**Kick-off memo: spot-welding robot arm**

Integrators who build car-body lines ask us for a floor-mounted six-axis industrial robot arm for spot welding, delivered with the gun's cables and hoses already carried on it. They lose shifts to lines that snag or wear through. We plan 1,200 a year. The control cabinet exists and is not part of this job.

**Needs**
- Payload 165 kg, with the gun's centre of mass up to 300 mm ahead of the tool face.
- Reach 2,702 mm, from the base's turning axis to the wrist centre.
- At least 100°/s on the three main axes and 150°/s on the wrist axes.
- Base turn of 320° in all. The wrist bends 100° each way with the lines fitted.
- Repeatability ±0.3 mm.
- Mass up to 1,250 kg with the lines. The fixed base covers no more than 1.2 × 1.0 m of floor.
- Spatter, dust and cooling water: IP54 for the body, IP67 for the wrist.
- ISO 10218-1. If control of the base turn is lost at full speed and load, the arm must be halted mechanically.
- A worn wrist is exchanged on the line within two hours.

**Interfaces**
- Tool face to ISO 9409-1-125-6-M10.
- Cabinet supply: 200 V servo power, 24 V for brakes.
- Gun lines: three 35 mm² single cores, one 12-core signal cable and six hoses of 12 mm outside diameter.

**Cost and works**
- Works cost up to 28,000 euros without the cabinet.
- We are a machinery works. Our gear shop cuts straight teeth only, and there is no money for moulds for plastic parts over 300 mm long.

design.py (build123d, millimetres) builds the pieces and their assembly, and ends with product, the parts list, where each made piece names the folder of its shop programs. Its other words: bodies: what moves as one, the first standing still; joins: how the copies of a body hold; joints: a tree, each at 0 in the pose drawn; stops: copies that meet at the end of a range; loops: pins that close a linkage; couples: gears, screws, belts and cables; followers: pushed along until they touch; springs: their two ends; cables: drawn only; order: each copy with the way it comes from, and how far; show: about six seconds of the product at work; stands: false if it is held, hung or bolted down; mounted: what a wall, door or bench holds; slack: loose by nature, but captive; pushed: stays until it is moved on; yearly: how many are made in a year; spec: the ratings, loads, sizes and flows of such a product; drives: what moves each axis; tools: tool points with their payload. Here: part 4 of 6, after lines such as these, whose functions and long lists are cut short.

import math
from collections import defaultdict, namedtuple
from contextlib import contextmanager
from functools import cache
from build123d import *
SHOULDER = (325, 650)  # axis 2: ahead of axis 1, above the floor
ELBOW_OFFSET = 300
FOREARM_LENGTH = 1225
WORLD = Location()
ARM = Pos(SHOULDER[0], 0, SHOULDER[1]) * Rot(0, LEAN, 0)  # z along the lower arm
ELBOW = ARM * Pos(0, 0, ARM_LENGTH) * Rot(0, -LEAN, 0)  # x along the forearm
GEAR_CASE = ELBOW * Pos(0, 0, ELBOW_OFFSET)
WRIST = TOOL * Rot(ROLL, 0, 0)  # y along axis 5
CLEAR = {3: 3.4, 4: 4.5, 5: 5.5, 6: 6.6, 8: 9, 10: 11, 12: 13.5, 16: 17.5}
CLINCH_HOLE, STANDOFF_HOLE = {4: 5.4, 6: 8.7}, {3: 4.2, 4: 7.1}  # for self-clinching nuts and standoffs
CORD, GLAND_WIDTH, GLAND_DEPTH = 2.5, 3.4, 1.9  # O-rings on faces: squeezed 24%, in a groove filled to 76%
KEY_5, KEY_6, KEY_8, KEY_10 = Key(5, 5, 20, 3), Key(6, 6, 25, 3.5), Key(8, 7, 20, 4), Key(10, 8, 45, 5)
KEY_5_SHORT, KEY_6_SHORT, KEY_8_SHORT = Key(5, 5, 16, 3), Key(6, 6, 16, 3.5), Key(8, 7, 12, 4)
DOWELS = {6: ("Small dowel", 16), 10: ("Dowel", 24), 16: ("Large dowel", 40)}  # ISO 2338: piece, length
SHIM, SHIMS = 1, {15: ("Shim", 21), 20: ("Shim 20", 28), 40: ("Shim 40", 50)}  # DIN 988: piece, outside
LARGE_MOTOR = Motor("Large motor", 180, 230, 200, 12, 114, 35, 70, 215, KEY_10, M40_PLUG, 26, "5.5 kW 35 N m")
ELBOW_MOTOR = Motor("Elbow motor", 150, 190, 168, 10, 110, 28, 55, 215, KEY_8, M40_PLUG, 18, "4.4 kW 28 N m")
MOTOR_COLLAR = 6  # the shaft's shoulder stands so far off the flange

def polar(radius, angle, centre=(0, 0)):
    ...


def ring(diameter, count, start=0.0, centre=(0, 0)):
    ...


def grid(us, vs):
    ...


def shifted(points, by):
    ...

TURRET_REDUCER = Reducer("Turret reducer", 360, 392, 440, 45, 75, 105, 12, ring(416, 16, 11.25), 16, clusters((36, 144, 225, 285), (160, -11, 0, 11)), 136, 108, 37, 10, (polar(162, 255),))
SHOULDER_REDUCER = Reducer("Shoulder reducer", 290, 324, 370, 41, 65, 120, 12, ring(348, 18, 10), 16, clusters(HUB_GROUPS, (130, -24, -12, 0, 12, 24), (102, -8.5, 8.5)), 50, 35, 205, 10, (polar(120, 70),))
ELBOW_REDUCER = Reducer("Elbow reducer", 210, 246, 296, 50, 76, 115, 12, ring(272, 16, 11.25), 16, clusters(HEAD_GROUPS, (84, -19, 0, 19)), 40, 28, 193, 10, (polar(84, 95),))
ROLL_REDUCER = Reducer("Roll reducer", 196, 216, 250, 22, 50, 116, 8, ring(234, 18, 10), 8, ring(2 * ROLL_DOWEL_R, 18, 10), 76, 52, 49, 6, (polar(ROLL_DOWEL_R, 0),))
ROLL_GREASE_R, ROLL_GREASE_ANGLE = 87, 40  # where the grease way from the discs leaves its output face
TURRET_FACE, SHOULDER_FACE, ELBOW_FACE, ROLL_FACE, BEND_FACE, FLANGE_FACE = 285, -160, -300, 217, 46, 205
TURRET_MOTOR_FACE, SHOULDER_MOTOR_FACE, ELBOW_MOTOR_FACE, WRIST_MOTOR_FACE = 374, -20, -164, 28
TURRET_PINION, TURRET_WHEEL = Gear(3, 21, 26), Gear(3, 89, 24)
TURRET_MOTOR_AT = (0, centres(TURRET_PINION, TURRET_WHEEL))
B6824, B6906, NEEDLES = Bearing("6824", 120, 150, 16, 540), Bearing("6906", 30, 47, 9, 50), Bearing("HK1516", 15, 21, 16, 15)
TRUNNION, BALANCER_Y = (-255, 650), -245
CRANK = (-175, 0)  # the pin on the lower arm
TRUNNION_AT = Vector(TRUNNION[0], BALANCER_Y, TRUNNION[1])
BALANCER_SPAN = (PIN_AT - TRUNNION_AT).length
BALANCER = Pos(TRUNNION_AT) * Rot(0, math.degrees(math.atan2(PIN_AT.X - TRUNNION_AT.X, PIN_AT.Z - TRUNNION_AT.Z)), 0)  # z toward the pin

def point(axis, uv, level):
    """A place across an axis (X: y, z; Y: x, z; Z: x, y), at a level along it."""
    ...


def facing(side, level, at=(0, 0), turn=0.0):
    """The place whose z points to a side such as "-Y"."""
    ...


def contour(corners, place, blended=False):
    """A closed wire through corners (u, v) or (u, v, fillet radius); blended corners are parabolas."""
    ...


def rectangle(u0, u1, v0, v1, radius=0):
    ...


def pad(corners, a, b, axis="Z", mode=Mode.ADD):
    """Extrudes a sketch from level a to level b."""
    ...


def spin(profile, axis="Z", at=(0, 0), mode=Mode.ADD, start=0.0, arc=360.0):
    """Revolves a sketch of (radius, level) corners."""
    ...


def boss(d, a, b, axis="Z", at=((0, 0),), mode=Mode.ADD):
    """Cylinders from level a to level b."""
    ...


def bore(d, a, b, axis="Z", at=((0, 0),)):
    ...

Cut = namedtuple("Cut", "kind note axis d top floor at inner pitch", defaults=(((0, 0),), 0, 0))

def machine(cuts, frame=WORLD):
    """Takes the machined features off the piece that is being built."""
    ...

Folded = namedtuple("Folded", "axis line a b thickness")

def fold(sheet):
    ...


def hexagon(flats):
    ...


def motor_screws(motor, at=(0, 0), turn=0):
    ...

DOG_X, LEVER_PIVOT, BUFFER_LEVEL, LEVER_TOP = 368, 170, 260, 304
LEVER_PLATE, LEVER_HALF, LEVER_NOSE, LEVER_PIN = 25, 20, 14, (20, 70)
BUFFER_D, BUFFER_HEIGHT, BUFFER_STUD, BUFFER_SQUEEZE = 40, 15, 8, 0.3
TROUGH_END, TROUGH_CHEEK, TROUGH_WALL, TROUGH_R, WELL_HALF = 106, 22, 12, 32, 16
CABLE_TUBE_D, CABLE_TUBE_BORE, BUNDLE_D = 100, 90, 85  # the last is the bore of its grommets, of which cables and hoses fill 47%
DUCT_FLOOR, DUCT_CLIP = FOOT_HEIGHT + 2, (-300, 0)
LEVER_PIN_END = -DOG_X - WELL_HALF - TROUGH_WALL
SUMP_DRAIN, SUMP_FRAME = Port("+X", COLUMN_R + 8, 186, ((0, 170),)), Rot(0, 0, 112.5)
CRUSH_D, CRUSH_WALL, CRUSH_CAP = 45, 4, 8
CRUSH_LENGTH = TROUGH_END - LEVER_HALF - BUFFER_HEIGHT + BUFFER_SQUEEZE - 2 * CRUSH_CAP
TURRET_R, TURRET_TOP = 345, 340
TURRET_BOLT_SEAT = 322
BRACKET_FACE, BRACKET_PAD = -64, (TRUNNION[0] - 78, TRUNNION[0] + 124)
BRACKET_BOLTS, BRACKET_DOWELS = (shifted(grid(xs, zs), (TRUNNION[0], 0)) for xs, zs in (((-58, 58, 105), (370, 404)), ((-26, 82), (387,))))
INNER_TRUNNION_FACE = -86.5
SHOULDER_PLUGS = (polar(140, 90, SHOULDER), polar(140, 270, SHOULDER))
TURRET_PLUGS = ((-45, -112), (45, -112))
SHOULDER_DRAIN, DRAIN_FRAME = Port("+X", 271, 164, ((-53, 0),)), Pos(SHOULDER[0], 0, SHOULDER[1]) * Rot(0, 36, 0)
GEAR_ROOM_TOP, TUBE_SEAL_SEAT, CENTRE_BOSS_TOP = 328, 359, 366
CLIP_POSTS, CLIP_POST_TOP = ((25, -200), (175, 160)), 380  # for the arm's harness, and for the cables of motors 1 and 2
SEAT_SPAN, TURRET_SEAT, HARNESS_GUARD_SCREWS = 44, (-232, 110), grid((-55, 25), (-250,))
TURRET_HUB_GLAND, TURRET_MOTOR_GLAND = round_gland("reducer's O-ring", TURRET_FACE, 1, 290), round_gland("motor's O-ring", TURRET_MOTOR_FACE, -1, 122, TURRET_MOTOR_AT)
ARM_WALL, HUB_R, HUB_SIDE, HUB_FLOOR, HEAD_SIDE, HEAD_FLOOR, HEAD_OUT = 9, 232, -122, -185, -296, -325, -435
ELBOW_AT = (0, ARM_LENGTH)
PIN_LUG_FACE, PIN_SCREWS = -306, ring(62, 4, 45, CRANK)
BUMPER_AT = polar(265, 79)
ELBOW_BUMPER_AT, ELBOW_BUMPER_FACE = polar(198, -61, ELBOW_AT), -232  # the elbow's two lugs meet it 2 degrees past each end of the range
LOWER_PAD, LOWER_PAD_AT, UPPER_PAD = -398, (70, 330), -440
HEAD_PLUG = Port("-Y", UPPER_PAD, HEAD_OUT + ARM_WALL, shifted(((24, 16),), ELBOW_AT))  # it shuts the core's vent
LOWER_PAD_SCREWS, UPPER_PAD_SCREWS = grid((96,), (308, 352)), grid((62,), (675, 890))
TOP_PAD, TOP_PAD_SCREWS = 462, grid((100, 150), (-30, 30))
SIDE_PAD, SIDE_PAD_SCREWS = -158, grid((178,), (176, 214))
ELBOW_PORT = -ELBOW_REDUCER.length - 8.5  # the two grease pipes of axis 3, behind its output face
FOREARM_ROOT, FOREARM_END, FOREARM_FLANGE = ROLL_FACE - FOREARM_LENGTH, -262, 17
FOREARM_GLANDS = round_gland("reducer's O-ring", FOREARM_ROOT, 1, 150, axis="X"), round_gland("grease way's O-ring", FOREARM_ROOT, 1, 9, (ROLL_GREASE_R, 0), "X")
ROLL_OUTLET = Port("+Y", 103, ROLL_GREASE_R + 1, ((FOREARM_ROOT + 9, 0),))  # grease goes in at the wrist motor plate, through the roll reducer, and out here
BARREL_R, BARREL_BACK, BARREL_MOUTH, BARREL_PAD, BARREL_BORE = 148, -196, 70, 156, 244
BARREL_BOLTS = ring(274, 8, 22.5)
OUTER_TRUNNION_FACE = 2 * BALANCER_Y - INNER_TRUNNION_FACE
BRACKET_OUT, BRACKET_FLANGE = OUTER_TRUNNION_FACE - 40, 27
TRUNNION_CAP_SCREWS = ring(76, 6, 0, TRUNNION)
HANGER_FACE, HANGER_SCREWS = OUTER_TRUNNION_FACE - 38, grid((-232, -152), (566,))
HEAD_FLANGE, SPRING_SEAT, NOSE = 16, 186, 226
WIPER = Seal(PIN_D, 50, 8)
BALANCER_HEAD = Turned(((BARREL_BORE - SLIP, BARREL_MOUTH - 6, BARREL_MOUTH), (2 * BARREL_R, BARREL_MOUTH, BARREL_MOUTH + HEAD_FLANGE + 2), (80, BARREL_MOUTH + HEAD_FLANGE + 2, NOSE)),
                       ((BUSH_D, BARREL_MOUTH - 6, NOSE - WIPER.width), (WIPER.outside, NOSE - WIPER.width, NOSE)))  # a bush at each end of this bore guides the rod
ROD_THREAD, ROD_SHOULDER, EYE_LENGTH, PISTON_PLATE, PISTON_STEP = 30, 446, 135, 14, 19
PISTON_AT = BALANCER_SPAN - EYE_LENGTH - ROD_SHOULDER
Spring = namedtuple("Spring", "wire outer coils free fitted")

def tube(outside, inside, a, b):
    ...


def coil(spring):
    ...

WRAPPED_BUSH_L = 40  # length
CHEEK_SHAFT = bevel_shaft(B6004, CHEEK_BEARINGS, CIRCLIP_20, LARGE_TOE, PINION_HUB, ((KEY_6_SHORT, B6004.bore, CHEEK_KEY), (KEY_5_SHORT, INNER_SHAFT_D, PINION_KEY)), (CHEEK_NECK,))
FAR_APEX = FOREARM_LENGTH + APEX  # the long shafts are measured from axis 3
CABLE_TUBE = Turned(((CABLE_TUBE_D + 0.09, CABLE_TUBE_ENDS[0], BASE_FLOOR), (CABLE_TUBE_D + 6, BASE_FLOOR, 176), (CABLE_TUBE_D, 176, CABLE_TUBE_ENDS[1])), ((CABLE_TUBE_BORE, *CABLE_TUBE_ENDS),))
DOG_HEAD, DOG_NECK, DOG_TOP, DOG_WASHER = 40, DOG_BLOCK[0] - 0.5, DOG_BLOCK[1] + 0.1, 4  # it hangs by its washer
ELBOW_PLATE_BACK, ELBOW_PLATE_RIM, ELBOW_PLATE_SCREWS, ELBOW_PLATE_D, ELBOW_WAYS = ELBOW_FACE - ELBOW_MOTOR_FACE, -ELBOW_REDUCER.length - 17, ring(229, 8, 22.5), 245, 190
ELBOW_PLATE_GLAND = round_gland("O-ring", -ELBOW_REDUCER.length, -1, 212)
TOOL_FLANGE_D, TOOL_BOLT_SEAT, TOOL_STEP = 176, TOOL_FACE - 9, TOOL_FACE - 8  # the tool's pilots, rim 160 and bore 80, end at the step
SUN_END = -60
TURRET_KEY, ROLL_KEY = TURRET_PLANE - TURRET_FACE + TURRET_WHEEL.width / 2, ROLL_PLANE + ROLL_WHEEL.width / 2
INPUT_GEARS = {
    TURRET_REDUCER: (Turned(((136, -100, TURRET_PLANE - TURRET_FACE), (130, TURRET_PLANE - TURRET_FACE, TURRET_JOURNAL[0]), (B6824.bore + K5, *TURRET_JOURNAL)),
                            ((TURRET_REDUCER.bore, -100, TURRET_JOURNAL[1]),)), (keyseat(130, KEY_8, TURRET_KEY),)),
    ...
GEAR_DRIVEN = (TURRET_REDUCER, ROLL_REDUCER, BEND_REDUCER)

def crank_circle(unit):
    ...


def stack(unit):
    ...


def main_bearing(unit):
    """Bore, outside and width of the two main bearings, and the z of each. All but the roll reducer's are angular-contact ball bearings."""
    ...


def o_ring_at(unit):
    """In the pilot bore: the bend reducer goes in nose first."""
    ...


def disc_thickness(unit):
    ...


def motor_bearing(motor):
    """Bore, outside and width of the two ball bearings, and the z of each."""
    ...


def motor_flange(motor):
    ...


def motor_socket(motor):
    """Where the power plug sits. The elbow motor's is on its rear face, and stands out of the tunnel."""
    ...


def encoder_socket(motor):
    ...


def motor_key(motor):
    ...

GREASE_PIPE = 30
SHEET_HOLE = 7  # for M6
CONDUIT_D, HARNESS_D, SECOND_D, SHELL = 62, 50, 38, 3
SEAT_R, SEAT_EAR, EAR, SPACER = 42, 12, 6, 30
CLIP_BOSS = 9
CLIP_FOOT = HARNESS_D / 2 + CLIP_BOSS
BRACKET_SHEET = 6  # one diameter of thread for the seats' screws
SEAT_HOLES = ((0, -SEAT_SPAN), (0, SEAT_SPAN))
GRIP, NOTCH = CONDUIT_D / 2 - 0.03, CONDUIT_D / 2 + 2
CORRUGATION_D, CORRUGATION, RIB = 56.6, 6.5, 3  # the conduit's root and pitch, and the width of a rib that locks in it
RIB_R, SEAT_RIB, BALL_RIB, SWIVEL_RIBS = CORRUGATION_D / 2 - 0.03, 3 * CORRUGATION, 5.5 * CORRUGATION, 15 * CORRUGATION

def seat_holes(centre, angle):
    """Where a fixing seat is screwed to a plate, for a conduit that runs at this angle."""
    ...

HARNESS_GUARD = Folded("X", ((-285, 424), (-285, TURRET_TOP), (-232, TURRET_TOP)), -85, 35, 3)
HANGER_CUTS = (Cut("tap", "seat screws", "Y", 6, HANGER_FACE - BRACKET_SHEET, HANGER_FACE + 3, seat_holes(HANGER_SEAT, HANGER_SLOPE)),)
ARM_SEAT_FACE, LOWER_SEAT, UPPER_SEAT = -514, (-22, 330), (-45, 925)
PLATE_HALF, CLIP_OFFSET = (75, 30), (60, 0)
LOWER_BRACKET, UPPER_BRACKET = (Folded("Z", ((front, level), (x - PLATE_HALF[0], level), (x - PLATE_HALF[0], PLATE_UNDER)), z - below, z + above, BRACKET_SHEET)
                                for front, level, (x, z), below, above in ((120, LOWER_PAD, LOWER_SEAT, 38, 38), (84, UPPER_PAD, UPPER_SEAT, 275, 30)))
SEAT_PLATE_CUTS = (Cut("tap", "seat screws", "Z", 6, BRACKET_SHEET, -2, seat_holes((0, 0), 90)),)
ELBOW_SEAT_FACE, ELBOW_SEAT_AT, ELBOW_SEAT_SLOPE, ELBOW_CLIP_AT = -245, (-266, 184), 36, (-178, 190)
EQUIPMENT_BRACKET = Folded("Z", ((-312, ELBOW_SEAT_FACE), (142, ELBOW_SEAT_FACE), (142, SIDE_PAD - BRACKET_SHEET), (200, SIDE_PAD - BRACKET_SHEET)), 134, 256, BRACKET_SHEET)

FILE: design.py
EQUIPMENT_BRACKET_CUTS = (Cut("tap", "seat screws", "Y", 6, ELBOW_SEAT_FACE, ELBOW_SEAT_FACE + BRACKET_SHEET + 2, seat_holes(ELBOW_SEAT_AT, ELBOW_SEAT_SLOPE)),)


@cache
def make_harness_guard():
    with BuildPart() as guard:
        fold(HARNESS_GUARD)
        pad([(-90, 392), (-50, 430), (-90, 430)], -300, -270, "Y", Mode.SUBTRACT)
        bore(SHEET_HOLE, TURRET_TOP, TURRET_TOP + 5, at=HARNESS_GUARD_SCREWS)
    return guard.part


@cache
def make_conduit_hanger():
    with BuildPart() as hanger:
        pad([(-252, 506, 8), (-252, 584, 8), (-132, 584, 8), (-122, 549, 8), (52, 554, 8), (62, 436, 8), (14, 436, 8), (-10, 496, 20)], HANGER_FACE - BRACKET_SHEET, HANGER_FACE, "Y")
        bore(CLEAR[8], HANGER_FACE - BRACKET_SHEET, HANGER_FACE, "Y", HANGER_SCREWS)
        machine(HANGER_CUTS)
    return hanger.part


@cache
def make_lower_arm_bracket():
    with BuildPart() as bracket:
        fold(LOWER_BRACKET)
        bore(CLEAR[8], LOWER_PAD - BRACKET_SHEET, LOWER_PAD, "Y", LOWER_PAD_SCREWS)
    return bracket.part


@cache
def make_upper_arm_bracket():
    with BuildPart() as bracket:
        fold(UPPER_BRACKET)
        pad([(-200, 600), (4, 600), (-30, UPPER_SEAT[1] - 30, 10), (-200, UPPER_SEAT[1] - 30)], -400, -600, "Y", Mode.SUBTRACT)
        bore(CLEAR[8], UPPER_PAD - BRACKET_SHEET, UPPER_PAD, "Y", UPPER_PAD_SCREWS)
    return bracket.part


@cache
def make_seat_plate():
    w, h = PLATE_HALF
    with BuildPart() as plate:
        pad([(-w, -h), (w, -h, 6), (w, h, 6), (-w, h)], 0, BRACKET_SHEET)
        bore(SHEET_HOLE, 0, BRACKET_SHEET, at=(CLIP_OFFSET,))
        machine(SEAT_PLATE_CUTS)
    return plate.part


@cache
def make_equipment_bracket():
    with BuildPart() as bracket:
        fold(EQUIPMENT_BRACKET)
        pad([(-240, 110), (-205, 158, 10), (300, 158), (300, 110)], -300, -100, "Y", Mode.SUBTRACT)
        bore(CLEAR[8], SIDE_PAD - BRACKET_SHEET, SIDE_PAD, "Y", SIDE_PAD_SCREWS)
        bore(SHEET_HOLE, ELBOW_SEAT_FACE, ELBOW_SEAT_FACE + BRACKET_SHEET, "Y", (ELBOW_CLIP_AT,))
        machine(EQUIPMENT_BRACKET_CUTS)
    return bracket.part


@cache
def make_pipe_clip(d):
    with BuildPart() as clip:
        boss(d + 3, -11, 11)
        boss(12, -d / 2 - CLIP_BOSS, 0, "Y")
        bore(d, -11, 11)
        bore(6, -d / 2 - CLIP_BOSS, 0, "Y")
    return clip.part


@cache
def make_spacer():
    return tube(14, 6.4, 0, SPACER)


# The conduit enters the retraction box on the far lane, turns at the rear and leaves through the spring on the near lane.
# The wrist pulls it out; the slider, locked in one corrugation, presses the spring against the holder, and the loop behind it draws forward over the rod's post.
DECK_TOP, BOX_DEPTH, NEAR_LANE, FAR_LANE, LANE_HALF = 521, 76, -75, 195, 56
BOX_TURN, BOX_FRONT, BOX_FAR_FRONT, BOX_LIP = -325, 495, 290, 16
BOX_SEAM, DECK_UNDER = DECK_TOP + BOX_DEPTH, DECK_TOP - BRACKET_SHEET
BOX_MIDDLE, BOX_R = (NEAR_LANE + FAR_LANE) / 2, (FAR_LANE - NEAR_LANE) / 2 + LANE_HALF
OUTLET, INLET, UNDER_SEAT = (540, NEAR_LANE), (466, FAR_LANE), (190, FAR_LANE)
STAND = Folded("X", ((-104, DECK_UNDER - 5), (-60, DECK_UNDER - 5), (-60, TOP_PAD), (60, TOP_PAD), (60, DECK_UNDER - 5), (104, DECK_UNDER - 5)), 80, 172, 5)
STAND_SCREWS = grid((98, 154), (-90, 90))
DECK = Folded("X", ((FAR_LANE + 60, DECK_TOP), (NEAR_LANE - 72, DECK_TOP), (NEAR_LANE - 72, DECK_TOP - 38)), -385, OUTLET[0] + 22, BRACKET_SHEET)
DECK_CUTS = (Cut("tap", "seat screws", "Z", 6, DECK_TOP, DECK_UNDER - 3, sum((seat_holes(at, 0) for at in (INLET, UNDER_SEAT)), ())),)
HOLDER_WIDTH, SLIDER_WIDTH, HOLDERS_AT, GUIDE_D, GUIDE_DROP, STROKE = 15, 25, (-300, 452), 12, 55, 400
HOLDER_FOOT = BOX_DEPTH - SHELL
HOLDER_SCREWS = tuple((x + HOLDER_WIDTH / 2, NEAR_LANE + y) for x in HOLDERS_AT for y in (-20, 20))
OUTLET_WIDTH, OUTLET_SCREWS = 40, shifted(grid((0,), (-20, 20)), OUTLET)
SLIDER_AT = HOLDERS_AT[0] + HOLDER_WIDTH
RETURN_SPRING = Spring(5, 80, 26, 860, HOLDERS_AT[1] - SLIDER_AT - SLIDER_WIDTH)  # 86 to 320 N
SEAM_SCREWS = (*grid((-300, 70, 440), (NEAR_LANE - LANE_HALF - 8,)), *grid((-300, 0, 240), (FAR_LANE + LANE_HALF + 8,)), (BOX_TURN - BOX_R - 8, BOX_MIDDLE), (440, NEAR_LANE + LANE_HALF + 8))
LID_RIBS = ((50, 105), (330, 400))
BOX_FLUTES, TRAY_LEDGE = {1: (48, 460), -1: (377, 460)}, (-320, 335, 54)  # upright ribs on the near side of lid and tray; the ledge along the tray: from, to, and below the seam
BOX_CUTS = (
    Cut("drill", "seam screws", "Z", CLEAR[4], 0, SHELL + 1, SEAM_SCREWS),
    *(Cut("flat", "conduit notch", "Z", 10, 0, NOTCH, ((x - 14, y - NOTCH), (x + BOX_LIP + 8, y + NOTCH))) for x, y in ((BOX_FRONT, NEAR_LANE), (BOX_FAR_FRONT, FAR_LANE))),
)


def box_plan(grow):
    near, far, middle, rear = NEAR_LANE - LANE_HALF - grow, FAR_LANE + LANE_HALF + grow, NEAR_LANE + LANE_HALF + grow, BOX_TURN - BOX_R - grow
    return [(rear, near, BOX_R - 5 + grow), (BOX_FRONT + grow, near, 22 + grow), (BOX_FRONT + grow, middle, 22 + grow), (BOX_FAR_FRONT + grow, middle, 40 - grow), (BOX_FAR_FRONT + grow, far, 22 + grow), (rear, far, BOX_R - 5 + grow)]


def box_body(wall, up):
    """Half of the box over its seam, z = 0: up is 1 for the lid and -1 for the tray."""
    with BuildPart() as body:
        extrude(Face(contour(box_plan(-wall), lambda c: point("Z", c, 0))), BOX_DEPTH - wall - 4 * (up > 0), dir=(0, 0, 1), taper=4)
        fillet(body.edges().group_by(Axis.Z)[-1], 12 - wall)
        side = NEAR_LANE - LANE_HALF + wall
        for x in BOX_FLUTES[up]:
            spin([(0, 0), (10 - wall, 0), (7 - wall, 58 - wall, 5 - wall), (0, 58 - wall)], at=(x, side - wall + 5))
        if up < 0:
            x0, x1, level = TRAY_LEDGE
            grow = wall * math.tan(math.radians(40))
            ledge = contour(rectangle(x0 - grow, x1 + grow, side - 60, side - wall + 12 + grow, 14 + grow), lambda c: point("Z", c, level - wall))
            hollow = extrude(Face(ledge), 40, dir=(0, 0, 1), taper=-10, mode=Mode.PRIVATE).solid()
            add(hollow.fillet(2 + wall, hollow.edges().group_by(Axis.Z)[0]), mode=Mode.SUBTRACT)
            fillet(body.edges(Select.NEW), 6 - wall)
        for x0, x1 in LID_RIBS if up > 0 else ():  # stiffening swages
            loft([Face(contour(rectangle(x0 + g, x1 - g, NEAR_LANE - 36 + g, NEAR_LANE + 36 - g, 16 - g), lambda c: point("Z", c, z - wall))) for g, z in ((2 * wall / 3, BOX_DEPTH - 6), (2 * wall / 3 + 6, BOX_DEPTH + 8))], ruled=True)
            fillet(body.edges(Select.LAST).group_by(Axis.Z)[-1], 7 - wall)
    return body.part if up > 0 else body.part.mirror(Plane.XY)


def box_cuts(up):
    cuts = tuple(cut._replace(floor=up * cut.floor) for cut in BOX_CUTS)
    floor = (Cut("pocket", "holder screws", "Z", CLEAR[6], SHELL - BOX_DEPTH, -BOX_DEPTH - 0.6, HOLDER_SCREWS), Cut("pocket", "stand screw heads", "Z", 15, SHELL - BOX_DEPTH, -BOX_DEPTH - 0.6, STAND_SCREWS))
    return cuts if up > 0 else cuts + floor

def box_half(up):
    with BuildPart() as half:
        pad(box_plan(BOX_LIP), 0, up * SHELL)
        add(box_body(0, up))
        fillet(half.edges(Select.NEW).filter_by_position(Axis.Z, up * SHELL - 0.1, up * SHELL + 0.1), 1.2)
        add(box_body(SHELL, up), mode=Mode.SUBTRACT)
        machine(box_cuts(up))
    return half.part


@cache
def make_box_lid():
    return box_half(1)


@cache
def make_box_tray():
    return box_half(-1)


@cache
def make_box_stand():
    with BuildPart() as stand:
        fold(STAND)
        bore(CLEAR[8], TOP_PAD, TOP_PAD + 6, at=TOP_PAD_SCREWS)
        bore(CLINCH_HOLE[6], DECK_UNDER - STAND.thickness, DECK_UNDER, at=STAND_SCREWS)
    return stand.part


@cache
def make_box_deck():
    with BuildPart() as deck:
        fold(DECK)
        pad([(-60, -200), (-60, NEAR_LANE - 55, 4), (700, NEAR_LANE - 55), (700, -200)], 400, 600, mode=Mode.SUBTRACT)  # the skirt runs along the rear only
        pad([(320, NEAR_LANE + 58, 20), (700, NEAR_LANE + 58), (700, 400), (INLET[0] + 22, 400), (INLET[0] + 22, FAR_LANE - 58), (320, FAR_LANE - 58, 20)], 400, 600, mode=Mode.SUBTRACT)
        pad(rectangle(-320, 30, 0, 200, 30), 400, 600, mode=Mode.SUBTRACT)
        bore(SHEET_HOLE, DECK_UNDER, DECK_TOP, at=STAND_SCREWS + HOLDER_SCREWS + OUTLET_SCREWS)
        machine(DECK_CUTS)
    return deck.part


def yoke(foot):
    return [(-30, -foot, 3), (30, -foot, 3), (46, 0, 60), (40, 44, 30), (-40, 44, 30), (-46, 0, 60)]


def foot_screws(foot, width):
    return (Cut("tap", "foot screws", "Y", 6, -foot, 18 - foot, grid((-20, 20), (width / 2,))),)


# The retractor's blocks, about the conduit's axis: outline, width, what is milled from the face, and what is drilled from an edge
Block = namedtuple("Block", "outline width cuts edge_cuts")
ROD_SOCKET = Cut("pocket", "guide rod", "Z", GUIDE_D + 0.05, HOLDER_WIDTH, 5, ((0, -GUIDE_DROP),))
SLIDER_CUTS = (Cut("pocket", "conduit seat", "Z", 2 * GRIP, SLIDER_WIDTH, RIB), Cut("pocket", "rib", "Z", CORRUGATION_D + 0.4, RIB, -0.5))
SLIDER_HALF, SLIDER_TOP, SLIDER_SCREWS = 47, 40, grid((-40, 40), (SLIDER_WIDTH / 2,))
SPRING_HOLDER = Block(yoke(HOLDER_FOOT), HOLDER_WIDTH, (Cut("pocket", "conduit way", "Z", CONDUIT_D + 4, HOLDER_WIDTH, -0.5), ROD_SOCKET), foot_screws(HOLDER_FOOT, HOLDER_WIDTH))
ROD_POST = Block(rectangle(-30, 30, -HOLDER_FOOT, -38, 3), HOLDER_WIDTH, (ROD_SOCKET,), SPRING_HOLDER.edge_cuts)
OUTLET_GUIDE = Block(yoke(BOX_DEPTH), OUTLET_WIDTH, (Cut("seat", "conduit way", "Z", CONDUIT_D + 2, OUTLET_WIDTH, -0.5),), foot_screws(BOX_DEPTH, OUTLET_WIDTH))
SLIDER = Block([(-30, 2 - HOLDER_FOOT, 3), (30, 2 - HOLDER_FOOT, 3), (SLIDER_HALF, -20, 20), (SLIDER_HALF, 0, 1), (-SLIDER_HALF, 0, 1), (-SLIDER_HALF, -20, 20)], SLIDER_WIDTH,
               (*SLIDER_CUTS, Cut("pocket", "guide rod", "Z", GUIDE_D + 0.3, SLIDER_WIDTH, -0.5, ROD_SOCKET.at)), (Cut("tap", "cap screws", "Y", 5, 0, -13, SLIDER_SCREWS),))
SLIDER_CAP = Block(rectangle(-SLIDER_HALF, SLIDER_HALF, 0, SLIDER_TOP, 1), SLIDER_WIDTH, SLIDER_CUTS, (Cut("drill", "cap screws", "Y", CLEAR[5], SLIDER_TOP, -1, SLIDER_SCREWS),))
GUIDE_ENDS, STOP_TUBE = (HOLDERS_AT[0] + ROD_SOCKET.floor + 0.3, HOLDERS_AT[1] + HOLDER_WIDTH - ROD_SOCKET.floor - 0.3), (16, 13, SLIDER_AT + SLIDER_WIDTH + STROKE, HOLDERS_AT[1])


def block(size):
    with BuildPart() as piece:
        pad(size.outline, 0, size.width)
        machine(size.cuts + size.edge_cuts)
    return piece.part


@cache
def make_spring_holder():
    return block(SPRING_HOLDER)


@cache
def make_rod_post():
    return block(ROD_POST)


@cache
def make_outlet_guide():
    return block(OUTLET_GUIDE)


@cache
def make_slider():
    return block(SLIDER)


@cache
def make_slider_cap():
    return block(SLIDER_CAP)


@cache
def make_guide_rod():
    return tube(GUIDE_D, 0, *GUIDE_ENDS)


@cache
def make_stop_tube():
    return tube(*STOP_TUBE)


@cache
def make_return_spring():
    return coil(RETURN_SPRING)


RING_BACK, RING_SHEET, CLAMP_EAR = 207, 15, 12.5
RING_MIDDLE = RING_BACK + RING_SHEET / 2
STALK_D, STALK_ANGLE, STALK_ROOT, STALK_LEGS, STALK_BEND, STALK_RADIUS = 28, 34, 114, (60, 138), 38, 70
FORK_HALF, FORK_DEPTH = 28, 32  # each end of the stalk lies in a fork of its ring and is welded along both prongs; the spring's 320 N bend rod and fork with under 40 MPa
STALK_KNEE = polar(STALK_ROOT + STALK_LEGS[0], STALK_ANGLE)
STALK_TIP = polar(STALK_LEGS[1], STALK_ANGLE + STALK_BEND, STALK_KNEE)
# A slit ring: bore, outside, angle of the slit, and the middle of the floor of the fork, which opens along +x.
SlitRing = namedtuple("SlitRing", "bore outside slit lug")
FLANGE_RING, SLEEVE_RING = SlitRing(TOOL_FLANGE_D, 206, -92, (STALK_ROOT, 0)), SlitRing(100, 124, -60, (62, 58))
SLEEVE_AT = polar(SLEEVE_RING.lug[1], STALK_ANGLE + STALK_BEND + 90, polar(SLEEVE_RING.lug[0], STALK_ANGLE + STALK_BEND, STALK_TIP))
SLEEVE_X = RING_BACK - 68
SLEEVE_SET_SCREW = Rot(0, 0, -90 - STALK_ANGLE - STALK_BEND) * facing("+X", SLEEVE_RING.outside / 2, (0, RING_SHEET / 2))  # on top of the ring


def clamp_screw(ring_size):
    """Where the screw across the slit bears."""
    return Rot(0, 0, ring_size.slit) * facing("+Y", CLAMP_EAR, (ring_size.outside / 2 + 5, RING_SHEET / 2))


def slit_ring(size):
    r, (u, v) = size.outside / 2, size.lug
    turn = lambda corners: [(*polar(x, size.slit, polar(y, size.slit + 90)), fillet_r) for x, y, fillet_r in corners]
    with BuildPart() as clamp:
        boss(size.outside, 0, RING_SHEET)
        pad(rectangle(0, u + FORK_DEPTH, v - FORK_HALF, v + FORK_HALF, 8), 0, RING_SHEET)
        pad(rectangle(u, u + FORK_DEPTH, v - STALK_D / 2 - 0.1, v + STALK_D / 2 + 0.1), 0, RING_SHEET, mode=Mode.SUBTRACT)
        pad(turn(rectangle(r - 8, r + 12, -CLAMP_EAR, CLAMP_EAR, 2)), 0, RING_SHEET)
        bore(size.bore, 0, RING_SHEET)
        pad(turn(rectangle(0, r + 20, -1.5, 1.5)), 0, RING_SHEET, mode=Mode.SUBTRACT)
        for d, depth in ((CLEAR[5], CLAMP_EAR), (5, 2 * CLAMP_EAR)):
            add(Solid.make_cylinder(d / 2, depth, Plane(clamp_screw(size) * Pos(0, 0, -depth))), mode=Mode.SUBTRACT)
    return clamp.part


@cache
def make_flange_ring():
    return slit_ring(FLANGE_RING)


@cache
def make_sleeve_ring():
    with BuildPart() as clamp:
        add(slit_ring(SLEEVE_RING))
        add(Solid.make_cylinder(3, 15, Plane(SLEEVE_SET_SCREW * Pos(0, 0, -14))), mode=Mode.SUBTRACT)
    return clamp.part


@cache
def make_stalk():
    with BuildPart() as stalk:
        with BuildLine():
            FilletPolyline((0, 0), (STALK_LEGS[0], 0), polar(STALK_LEGS[1], STALK_BEND, (STALK_LEGS[0], 0)), radius=STALK_RADIUS)
        with BuildSketch(Plane.YZ):
            Circle(STALK_D / 2)
        sweep()
    return stalk.part


# The conduit from the slider on, seen from the wrist centre: where it is guided or gripped, the way it runs there, and half of that straight.
CONDUIT_GRIPS = (((OUTLET[0] - FOREARM_LENGTH, OUTLET[1], BOX_SEAM - ELBOW_OFFSET), (1, 0, 0), 22),
                 ((-456, 191, 89), (1, 0.42, -0.15), 40), ((-332, 225, 100), (1, 0.3, 0.33), 40), ((-211, 268, 173), (1, 0.14, 0.62), 40))


@cache
def make_wrist_conduit():
    straights = [(Vector(at) - Vector(way).normalized() * half, Vector(at) + Vector(way).normalized() * half) for at, way, half in CONDUIT_GRIPS]
    (_, *lane), rib = CONDUIT_GRIPS[0][0], SLIDER_AT - FOREARM_LENGTH
    straights[0] = Vector(rib - HOLDER_WIDTH, *lane), straights[0][1]
    ribs = [facing("+X", rib + RIB / 2, lane), *(Location(Plane(at, z_dir=way)) * Pos(0, 0, z) for at, way, _ in CONDUIT_GRIPS[1:] for z in (-BALL_RIB, BALL_RIB))]
    half = RIB / 2 + 0.2
    wall, groove = tube(CONDUIT_D - 1, CORRUGATION_D - 3, -half - 1.5, half + 1.5), tube(2 * CONDUIT_D, CORRUGATION_D, -half, half)
    with BuildPart() as conduit:  # stiff, and smooth but for the corrugations that slider and balls lock in
        with BuildLine():
            for a, b in straights:
                Line(a, b)
            for (a, b), (c, d) in zip(straights, straights[1:]):
                reach = 0.36 * (c - b).length
                Bezier(b, b + (b - a).normalized() * reach, c - (d - c).normalized() * reach, c)
        with BuildSketch(Plane(straights[0][0], z_dir=(1, 0, 0))):
            Circle(CONDUIT_D / 2)
            Circle(CONDUIT_D / 2 - 1.5, mode=Mode.SUBTRACT)
        sweep()
        for place in ribs:
            add(place * wall)
            add(place * groove, mode=Mode.SUBTRACT)
    return conduit.part


@cache
def make_gun_connector():
    with BuildPart() as plug:
        loft([Face(contour(rectangle(-w, w, -h, h, 12), lambda c: point("Z", c, z))) for w, h, z in ((28, 24, -24), (36, 24, -60), (36, 24, -118))], ruled=True)
        pad(hexagon(46), -24, 0)
        pad(rectangle(-28, 28, -17, 17, 4), -150, -118)
    return plug.part


# ================================================================ where each copy goes, in the order of assembly
PLACES, BODIES, JOINS, ORDER, SCREW_SIZES = defaultdict(list), defaultdict(list), [], [], {}
BENCH = [ORDER]  # the lists of steps that are open: the robot's, then those of groups built aside
FLIP = Rot(180, 0, 0)


def spot(frame, *xyz):
    return [round(v, 3) for v in (frame * Pos(*xyz)).position]


def heading(frame, *xyz):
    return [round(v, 6) for v in ((frame * Pos(*xyz)).position - frame.position).normalized()]


def copy(piece, body, place):
    PLACES[piece].append(place)
    BODIES[body].append(f"{piece}-{len(PLACES[piece])}")
    return BODIES[body][-1]


def step(names, place, travel, **how):
    """The copies come in along the z of a place: from its +z side, or from -z if travel is negative."""
    BENCH[-1].append({"put": list(names), **(how or {"from": heading(place, 0, 0, travel), "travel": abs(travel)})})


def put(piece, body, place, travel, into=None, join="press", way=None, **how):
    name = copy(piece, body, place)
    step([name], way or place, travel, **how)
    if into:
        JOINS.append([name, into, join])
    return name


@contextmanager
def group(name):
    BENCH.append([])
    yield "@" + name
    steps = BENCH.pop()
    BENCH[-1].append({"group": name, "steps": steps})


@contextmanager
def aside(name, place, travel):
    with group(name) as built:
        yield
    step([built], place, travel)


def several(piece, body, places, travel):
    names = [copy(piece, body, place) for place in places]
    step(names, places[0], travel)
    return names


def screws(d, length, body, frame, side, level, points, kind="Cap", sideways=False):
    """sideways: a ring of screws round a neck, each brought in from outside the ring."""
    piece = f"{kind} screw M{d}x{length}"
    SCREW_SIZES[piece] = f"{'ISO4762' if kind == 'Cap' else 'ISO7380'} M{d}x{length}"
    places = [frame * facing(side, level, p) for p in points]
    if not sideways:
        return several(piece, body, places, length + 2)
    middle = (frame * facing(side, level)).position
    return [put(piece, body, at, 0, path=[[round(v, 3) for v in leg] for leg in ((at * Pos(0, 0, length + 2)).position - at.position, at.position - middle)]) for at in places]


def plugs(body, frame, side, level, points):
    several("Sealing ring", body, [frame * facing(side, level, p) for p in points], 12)
    several("Grease plug", body, [frame * facing(side, level, p) * Pos(0, 0, 1) for p in points], 12)


def plug_ports(body, frame, *ports):
    for port in ports:
        plugs(body, frame, port.side, port.face, port.at)


def piped_plug(body, outlet):
    put("Grease pipe", body, outlet, 50)
    plugs(body, outlet, "+Z", GREASE_PIPE, ((0, 0),))


def dowels(d, body, face, points, into):
    """Half of each is pressed in under the face, z = 0."""
    name, length = DOWELS[d]
    for at in points:
        put(name, body, face * Pos(*at, -length / 2), length, into)


def lay_o_ring(groove, body, frame, travel=10):
    (u, v, radius), = groove.at
    put(f"O-ring {2 * radius - CORD:g}", body, frame * facing("+" + groove.axis, (groove.top + groove.floor) / 2, (u, v)), math.copysign(travel, groove.top - groove.floor))


def clinch(piece, body, sheet, places, travel=8):
    JOINS.extend([name, sheet, "press"] for name in several(piece, body, places, travel))


def key_name(key):
    return f"Key {key.width}x{key.height}x{key.length}"


def lay_key(key, body, shaft, place, shaft_d, middle):
    put(key_name(key), body, place * Pos(shaft_d / 2 - key.sunk, 0, middle), key.sunk + 2, shaft, way=place * facing("+X", 0))


def bearing(size, place, travel, inner_body, shaft, outer_body, housing=None, join="press"):
    """shaft, housing: what each ring is fast on, if it doesn't slide."""
    inner, outer = copy(f"Bearing {size.name} inner", inner_body, place), copy(f"Bearing {size.name} outer", outer_body, place)
    step([inner, outer], place, travel)
    JOINS.extend(pair for pair in ([inner, shaft, "press"], [outer, housing, join]) if pair[1])


def reducer(unit, case_body, case_at, carrier_body, carrier_at, travel):
    """It is ordered with its dowel, which its maker presses into the bare carrier. Its input gear comes loose, and goes in with its wheel or on its shaft."""
    name, middle = unit.name, stack(unit).front - disc_thickness(unit)
    with group(f"{name.lower()} carrier") as carrier:
        dowels(unit.dowel, carrier_body, carrier_at, unit.dowels, put(f"{name} carrier", carrier_body, carrier_at, travel))
    step([copy(f"{name} case", case_body, case_at), copy(f"{name} O-ring", case_body, case_at * Pos(0, 0, o_ring_at(unit))),
          *(copy(f"{name} bearing", case_body, case_at * Pos(0, 0, z)) for z in main_bearing(unit)[3]),
          *([copy(f"{name} support bearing", case_body, case_at)] if unit in GEAR_DRIVEN else []),
          carrier,
          *(copy(f"{name} disc", carrier_body, carrier_at * Pos(0, 0, middle) * Rot(a, 0, 0) * Pos(0, 0, disc_thickness(unit) / 2)) for a in (0, 180)),
          *(copy(f"{name} crank", carrier_body, carrier_at * Pos(*p)) for p in ring(crank_circle(unit), 3, 60))], case_at, travel)


MOTOR_PLACES, MOTOR_PARTS = {}, {}


def servo(axis, motor, body, place, travel, turn=0.0, pinion=None, unit=None):
    """Completes a motor on the bench with its pinion or the input gear of a reducer, and bolts it on."""
    name, spinning, shaft = motor.name, f"{axis} rotor", place * Rot(0, 0, turn)
    with aside(f"{axis} motor", place, -travel):
        parts = [copy(f"{name} frame", body, place), copy(f"{name} stator", body, place), copy(f"{name} rotor", spinning, shaft), copy(f"{name} brake", body, place),
                 *(copy(f"{name} bearing", body, place * Pos(0, 0, z)) for z in motor_bearing(motor)[3]), copy(f"{name} plug", body, place * motor_socket(motor)),
                 copy(f"{name} encoder", body, place * Pos(0, 0, -motor.length)), copy(f"{name} encoder plug", body, place * encoder_socket(motor))]
        step(parts, place, 50)
        lay_key(motor.key, spinning, parts[2], shaft, motor.shaft, motor_key(motor))
        if pinion:
            put(pinion, spinning, shaft, motor.reach, parts[2])
        else:
            end = SUN_END - INPUT_GEARS[unit][0].outside[0][1] + MOTOR_COLLAR
            put(f"{unit.name} input gear", spinning, shaft * Pos(0, 0, end - SUN_END), motor.reach)
            screws(motor.screw, 5 * round((end - motor.reach + 1.4 * motor.screw) / 5), spinning, shaft, "+Z", end, ((0, 0),))
    screws(motor.screw, 5 * round((motor_flange(motor) + 1.5 * motor.screw) / 5), body, place, "-Z", -motor_flange(motor), motor_screws(motor))
    MOTOR_PLACES[axis], MOTOR_PARTS[axis] = (motor, place), parts[1:3]


def meshing(turn, gear, bearing_angle, other):
    """The turn of a gear that meshes with another one, seen from which it lies at this angle."""
    return bearing_angle + 180 + 180 / other.teeth - (turn - bearing_angle) * gear.teeth / other.teeth


def fixing_seat(body, place, screw=60, raised=0):
    """place: the conduit's centre, x along it, z away from the plate."""
    if raised:
        several("Spacer", body, [place * Pos(*p, -SEAT_R - raised) for p in SEAT_HOLES], 40)
    put("Seat foot", body, place * FLIP, -50)
    put("Seat cap", body, place, 50)
    screws(6, screw + raised, body, place, "+Z", SEAT_EAR, SEAT_HOLES)


def on_post(at, angle):
    """A clip on a post of the turret; its z is the way that its cables run."""
    return Pos(*at, CLIP_POST_TOP + CLIP_FOOT) * Rot(0, 0, angle) * facing("+X", 0)


def lying(frame, at, way):
    """The place at a point whose x runs this way, and whose z is as near to upright as can be."""
    x = Vector(*way).normalized()
    return frame * Location(Plane(at, x_dir=x, z_dir=(Vector(0, 0, 1) - x * x.Z)))


# ---------------------------------------------------------------- axis 1
AXIS_1 = facing("+Z", TURRET_FACE)
put("Base", "base", WORLD, 100)
BASE_CLIP = facing("+X", DUCT_CLIP[0], (0, DUCT_FLOOR + CLIP_BOSS + BUNDLE_D / 2))
put("Bundle clip", "base", BASE_CLIP, -120)
screws(6, 25, "base", WORLD, "-Z", 16, (DUCT_CLIP,))
piped_plug("base", SUMP_FRAME * facing("+X", SUMP_DRAIN.face, *SUMP_DRAIN.at))
for side, level in (("+Y", -TROUGH_END), ("-Y", TROUGH_END)):
    seat = facing(side, level, (-DOG_X, BUFFER_LEVEL))
    with aside(f"stop buffer {side}", WORLD, 70):
        crush_tube = put("Crush tube", "base", seat * Pos(0, 0, CRUSH_CAP), 20)
        for z, travel in ((0, -20), (CRUSH_CAP + CRUSH_LENGTH, 20)):
            put("Crush tube cap", "base", seat * Pos(0, 0, z), travel, crush_tube, "weld")
        put("Stop buffer", "base", seat * Pos(0, 0, 2 * CRUSH_CAP + CRUSH_LENGTH), 20)
    screws(BUFFER_STUD, 30, "base", seat, "-Z", -TROUGH_CHEEK, ((0, 0),), "Button")
put("Stop lever", "base", facing("+X", -DOG_X - LEVER_PLATE / 2, (0, LEVER_PIVOT)), 150, way=WORLD)  # it swings only past the range of axis 1, and so is no joint
put("Lever pin", "base", facing("+X", LEVER_PIN_END, (0, LEVER_PIVOT)), -80, "Base-1")
with aside("cable tube", WORLD, 60):
    put("Cable tube", "base", WORLD, 60, "Base-1")
    for side, level in zip(("-Z", "+Z"), CABLE_TUBE.inside[0][1:]):
        put("Tube grommet", "base", facing(side, level), 20, "Cable tube-1")
reducer(TURRET_REDUCER, "base", AXIS_1, "turret", AXIS_1, 200)
screws(12, 50, "base", AXIS_1, "+Z", -TURRET_REDUCER.front, TURRET_REDUCER.bolts)
with aside("turret centre gear", AXIS_1, 220):  # the input gear stands on the press's table for its wheel and its bearing
    input_gear = put("Turret reducer input gear", "turret input", AXIS_1, 50)
    lay_key(KEY_8, "turret input", input_gear, AXIS_1, 130, TURRET_KEY)
    put("Turret centre gear", "turret input", WORLD, 70, input_gear)
    bearing(B6824, Pos(0, 0, GEAR_ROOM_TOP), 60, "turret input", input_gear, "turret")
with aside("turret", WORLD, 120):
    put("Turret", "turret", WORLD, 100)
    put("Cable tube seal", "turret", facing("-Z", TUBE_SEAL_SEAT), 90, "Turret-1")
    lay_o_ring(TURRET_HUB_GLAND, "turret", WORLD, 20)
    put("Shoulder input seal", "turret", facing("-Y", -27, SHOULDER), -40, "Turret-1")
    put("Flanged bush", "turret", facing("-Y", INNER_TRUNNION_FACE, TRUNNION), 40, "Turret-1")
    put("Stop dog", "stop dog", Pos(DOG_X, 0), -60)
    put("Dog washer", "stop dog", Pos(DOG_X, 0, DOG_TOP), 10)
    screws(12, 20, "stop dog", WORLD, "+Z", DOG_TOP + DOG_WASHER, ((DOG_X, 0),))
screws(16, 60, "turret", WORLD, "+Z", TURRET_BOLT_SEAT, TURRET_REDUCER.screws)
plugs("turret", WORLD, "+Z", TURRET_TOP - 1, TURRET_PLUGS)
lay_o_ring(TURRET_MOTOR_GLAND, "turret", WORLD)
servo("turret", LARGE_MOTOR, "turret", facing("-Z", TURRET_MOTOR_FACE, TURRET_MOTOR_AT), 90, -meshing(0, TURRET_WHEEL, 90, TURRET_PINION), "Turret pinion")

# ---------------------------------------------------------------- axis 2
AXIS_2 = facing("-Y", SHOULDER_FACE, SHOULDER)
reducer(SHOULDER_REDUCER, "turret", AXIS_2, "lower arm", ARM * facing("-Y", SHOULDER_FACE), 130)
screws(12, 45, "turret", AXIS_2, "+Z", -SHOULDER_REDUCER.front, SHOULDER_REDUCER.bolts)
with aside("lower arm", AXIS_2, 80):
    put("Lower arm", "lower arm", ARM, 100)
    for level, at in ((HUB_SIDE, BUMPER_AT), (ELBOW_BUMPER_FACE, ELBOW_BUMPER_AT)):
        put("Stop bumper", "lower arm", ARM * facing("+Y", level, at), 30)
    plug_ports("lower arm", ARM, HEAD_PLUG)
screws(16, 50, "lower arm", ARM, "-Y", HUB_FLOOR, SHOULDER_REDUCER.screws)
plugs("turret", WORLD, "+Y", SHOULDER_MOTOR_FACE, SHOULDER_PLUGS)
plug_ports("turret", DRAIN_FRAME, SHOULDER_DRAIN)
servo("shoulder", LARGE_MOTOR, "turret", facing("-Y", SHOULDER_MOTOR_FACE, SHOULDER, 180), 110, unit=SHOULDER_REDUCER)

# ---------------------------------------------------------------- balancer
with aside("balancer", AXIS_2, 480):
    put("Balancer barrel", "balancer", BALANCER, 100)
    with aside("plunger", BALANCER, 220):
        put("Balancer piston", "balancer rod", BALANCER * Pos(0, 0, PISTON_AT), 50)
        put("Balancer rod", "balancer rod", BALANCER * Pos(0, 0, PISTON_AT), 50)
    put("Balancer spring", "balancer", BALANCER * Pos(0, 0, PISTON_AT + PISTON_PLATE), 500)
    put("Inner spring", "balancer", BALANCER * Pos(0, 0, PISTON_AT + PISTON_STEP), 500)
    with aside("balancer head", BALANCER, 360):
        put("Balancer head", "balancer", BALANCER, 50)
        put("Flanged bush", "balancer", BALANCER * facing("-Z", BALANCER_HEAD.inside[0][1]), 40, "Balancer head-1")
        put("Rod guide bush", "balancer", BALANCER * Pos(0, 0, NOSE - WIPER.width - 1 - WRAPPED_BUSH_L), 60, "Balancer head-1")
        put("Rod wiper", "balancer", BALANCER * Pos(0, 0, NOSE - WIPER.width), 20, "Balancer head-1")
    screws(10, 35, "balancer", BALANCER, "+Z", BARREL_MOUTH + HEAD_FLANGE, BARREL_BOLTS)
    put("Rod end", "balancer rod", BALANCER * Pos(0, 0, BALANCER_SPAN), 50)
    for side, level in (("+Y", BARREL_PAD - 28), ("-Y", 28 - BARREL_PAD)):
        put("Trunnion pin", "balancer", BALANCER * facing(side, level), 40, "Balancer barrel-1")
ORDER[-1]["turn"] = {"at": list(TRUNNION_AT), "axis": [0, 1, 0], "angle": 15}  # its pin slides into the turret's bush, and its eye swings up into the arm
put("Balancer pin", "lower arm", ARM * facing("-Y", PIN_LUG_FACE, CRANK), 120)
screws(6, 20, "lower arm", ARM, "-Y", PIN_LUG_FACE - 8, PIN_SCREWS)
dowels(16, "turret", facing("-Y", BRACKET_FACE), BRACKET_DOWELS, "Turret-1")
with aside("balancer bracket", AXIS_2, 50):
    put("Balancer bracket", "turret", WORLD, 50)
    put("Flanged bush", "turret", facing("+Y", OUTER_TRUNNION_FACE, TRUNNION), 40, "Balancer bracket-1")
screws(16, 50, "turret", WORLD, "-Y", BRACKET_FACE - BRACKET_FLANGE, BRACKET_BOLTS)
put("Trunnion cap", "turret", facing("-Y", BRACKET_OUT, TRUNNION), 20)
screws(6, 16, "turret", WORLD, "-Y", BRACKET_OUT - 6, TRUNNION_CAP_SCREWS)

# ---------------------------------------------------------------- axis 3
AXIS_3, AXIS_4 = ELBOW * facing("-Y", ELBOW_FACE), GEAR_CASE * facing("+X", 0)
with aside("elbow", AXIS_3, -40):
    put("Elbow housing", "elbow", ELBOW, 100)
    with aside("elbow drive", AXIS_3, 80):
        reducer(ELBOW_REDUCER, "elbow", AXIS_3, "lower arm", ARM * facing("-Y", ELBOW_FACE, ELBOW_AT), 50)
        with aside("elbow motor plate", AXIS_3, -30):
            put("Elbow motor plate", "elbow", AXIS_3, -30)
            lay_o_ring(ELBOW_PLATE_GLAND, "elbow", AXIS_3)
            put("Elbow input seal", "elbow", AXIS_3 * Pos(0, 0, ELBOW_PLATE_BACK + 7), -30, "Elbow motor plate-1")
        screws(8, 30, "elbow", AXIS_3, "-Z", ELBOW_PLATE_RIM, ELBOW_PLATE_SCREWS)
    screws(12, 50, "elbow", AXIS_3, "+Z", -ELBOW_REDUCER.front, ELBOW_REDUCER.bolts)
screws(16, 50, "lower arm", ARM, "-Y", HEAD_FLOOR, shifted(ELBOW_REDUCER.screws, ELBOW_AT))
servo("elbow", ELBOW_MOTOR, "elbow", ELBOW * facing("-Y", ELBOW_MOTOR_FACE), 340, unit=ELBOW_REDUCER)
for turn in (0, 180):
    piped_plug("elbow", AXIS_3 * Rot(0, 0, turn) * facing("+X", ELBOW_PLATE_D / 2, (0, ELBOW_PORT)))

# ---------------------------------------------------------------- axis 4 and forearm
ALONG = WRIST * facing("+X", 0)  # z along the forearm, from the wrist centre
reducer(ROLL_REDUCER, "elbow", AXIS_4 * Pos(0, 0, ROLL_FACE), "forearm", ALONG * facing("+Z", FOREARM_ROOT, turn=-ROLL_GREASE_ANGLE), 110)
screws(8, 45, "elbow", AXIS_4, "+Z", ROLL_FACE - ROLL_REDUCER.front, ROLL_REDUCER.bolts)
with aside("roll centre gear", AXIS_4, -180):
    input_gear = put("Roll reducer input gear", "roll input", AXIS_4 * Pos(0, 0, ROLL_FACE), -50)
    lay_key(KEY_8_SHORT, "roll input", input_gear, AXIS_4, 72, ROLL_KEY)
    put("Roll centre gear", "roll input", AXIS_4, -70, input_gear)
put("Roll seal", "forearm", ALONG * facing("-Z", FOREARM_ROOT), -20, "Roll reducer carrier-1")
with aside("forearm", ALONG, 30):
    put("Forearm", "forearm", WRIST, 30)
    for groove in FOREARM_GLANDS:
        lay_o_ring(groove, "forearm", WRIST)
    plug_ports("forearm", WRIST, ROLL_OUTLET)
screws(8, 30, "forearm", WRIST, "+X", FOREARM_ROOT + FOREARM_FLANGE, ROLL_REDUCER.screws, sideways=True)

# ---------------------------------------------------------------- wrist, axes 5 and 6
TUBE_TURN, INNER_TURN, FLANGE_TURN = 45, 210, 10  # of the shafts, for their bevel teeth to mesh
TUBE_AT, INNER_AT = (ALONG * Pos(0, 0, -FOREARM_LENGTH) * Rot(0, 0, a) for a in (TUBE_TURN, INNER_TURN))
TUBE_APEX, INNER_APEX = (at * facing("-Z", FAR_APEX) for at in (TUBE_AT, INNER_AT))
FLANGE_SHAFT_AT = ALONG * Rot(0, 0, FLANGE_TURN)
SIDE, CHEEK = WRIST * facing("-Y", 0), WRIST * facing("+Y", 0)  # z outward on the slim and on the round side
AXIS_5, AXIS_6 = WRIST * facing("-Y", BEND_FACE), ALONG * Pos(0, 0, FLANGE_FACE)


def shaft_on_bearings(piece, size, body, place, housing_body):
    shaft = put(piece, body, place, 30)
    for z, travel in zip(size.levels, (-45, 60)):
        bearing(size.bearing, place * Pos(0, 0, z), travel, body, shaft, housing_body)
    put(SHIMS[size.bearing.bore][0], body, place * Pos(0, 0, size.levels[0] - SHIM), -40)
    if size is not CHEEK_SHAFT:
        put("Gear spacer", body, place * Pos(0, 0, size.levels[1] + size.bearing.width), 45)
    for key, d, z in size.keys:
        lay_key(key, body, shaft, place, d, z)


def toe_circlip(size, body, place, shaft, **how):
    put(f"Circlip {size.clip.d}", body, place * facing("-Z", size.toe), 10, shaft, "snap", **how)


def clipped_gear(piece, size, body, place, shaft):
    """The spur gear on the outer end of a bevel gear's shaft."""
    put(piece, body, place, 45)
    put("Circlip 15", body, place * Pos(0, 0, size.hub), 10, shaft, "snap")


def moves(*legs):
    return [[round(v, 3) for v in (WRIST * Pos(*leg)).position - WRIST.position] for leg in legs]
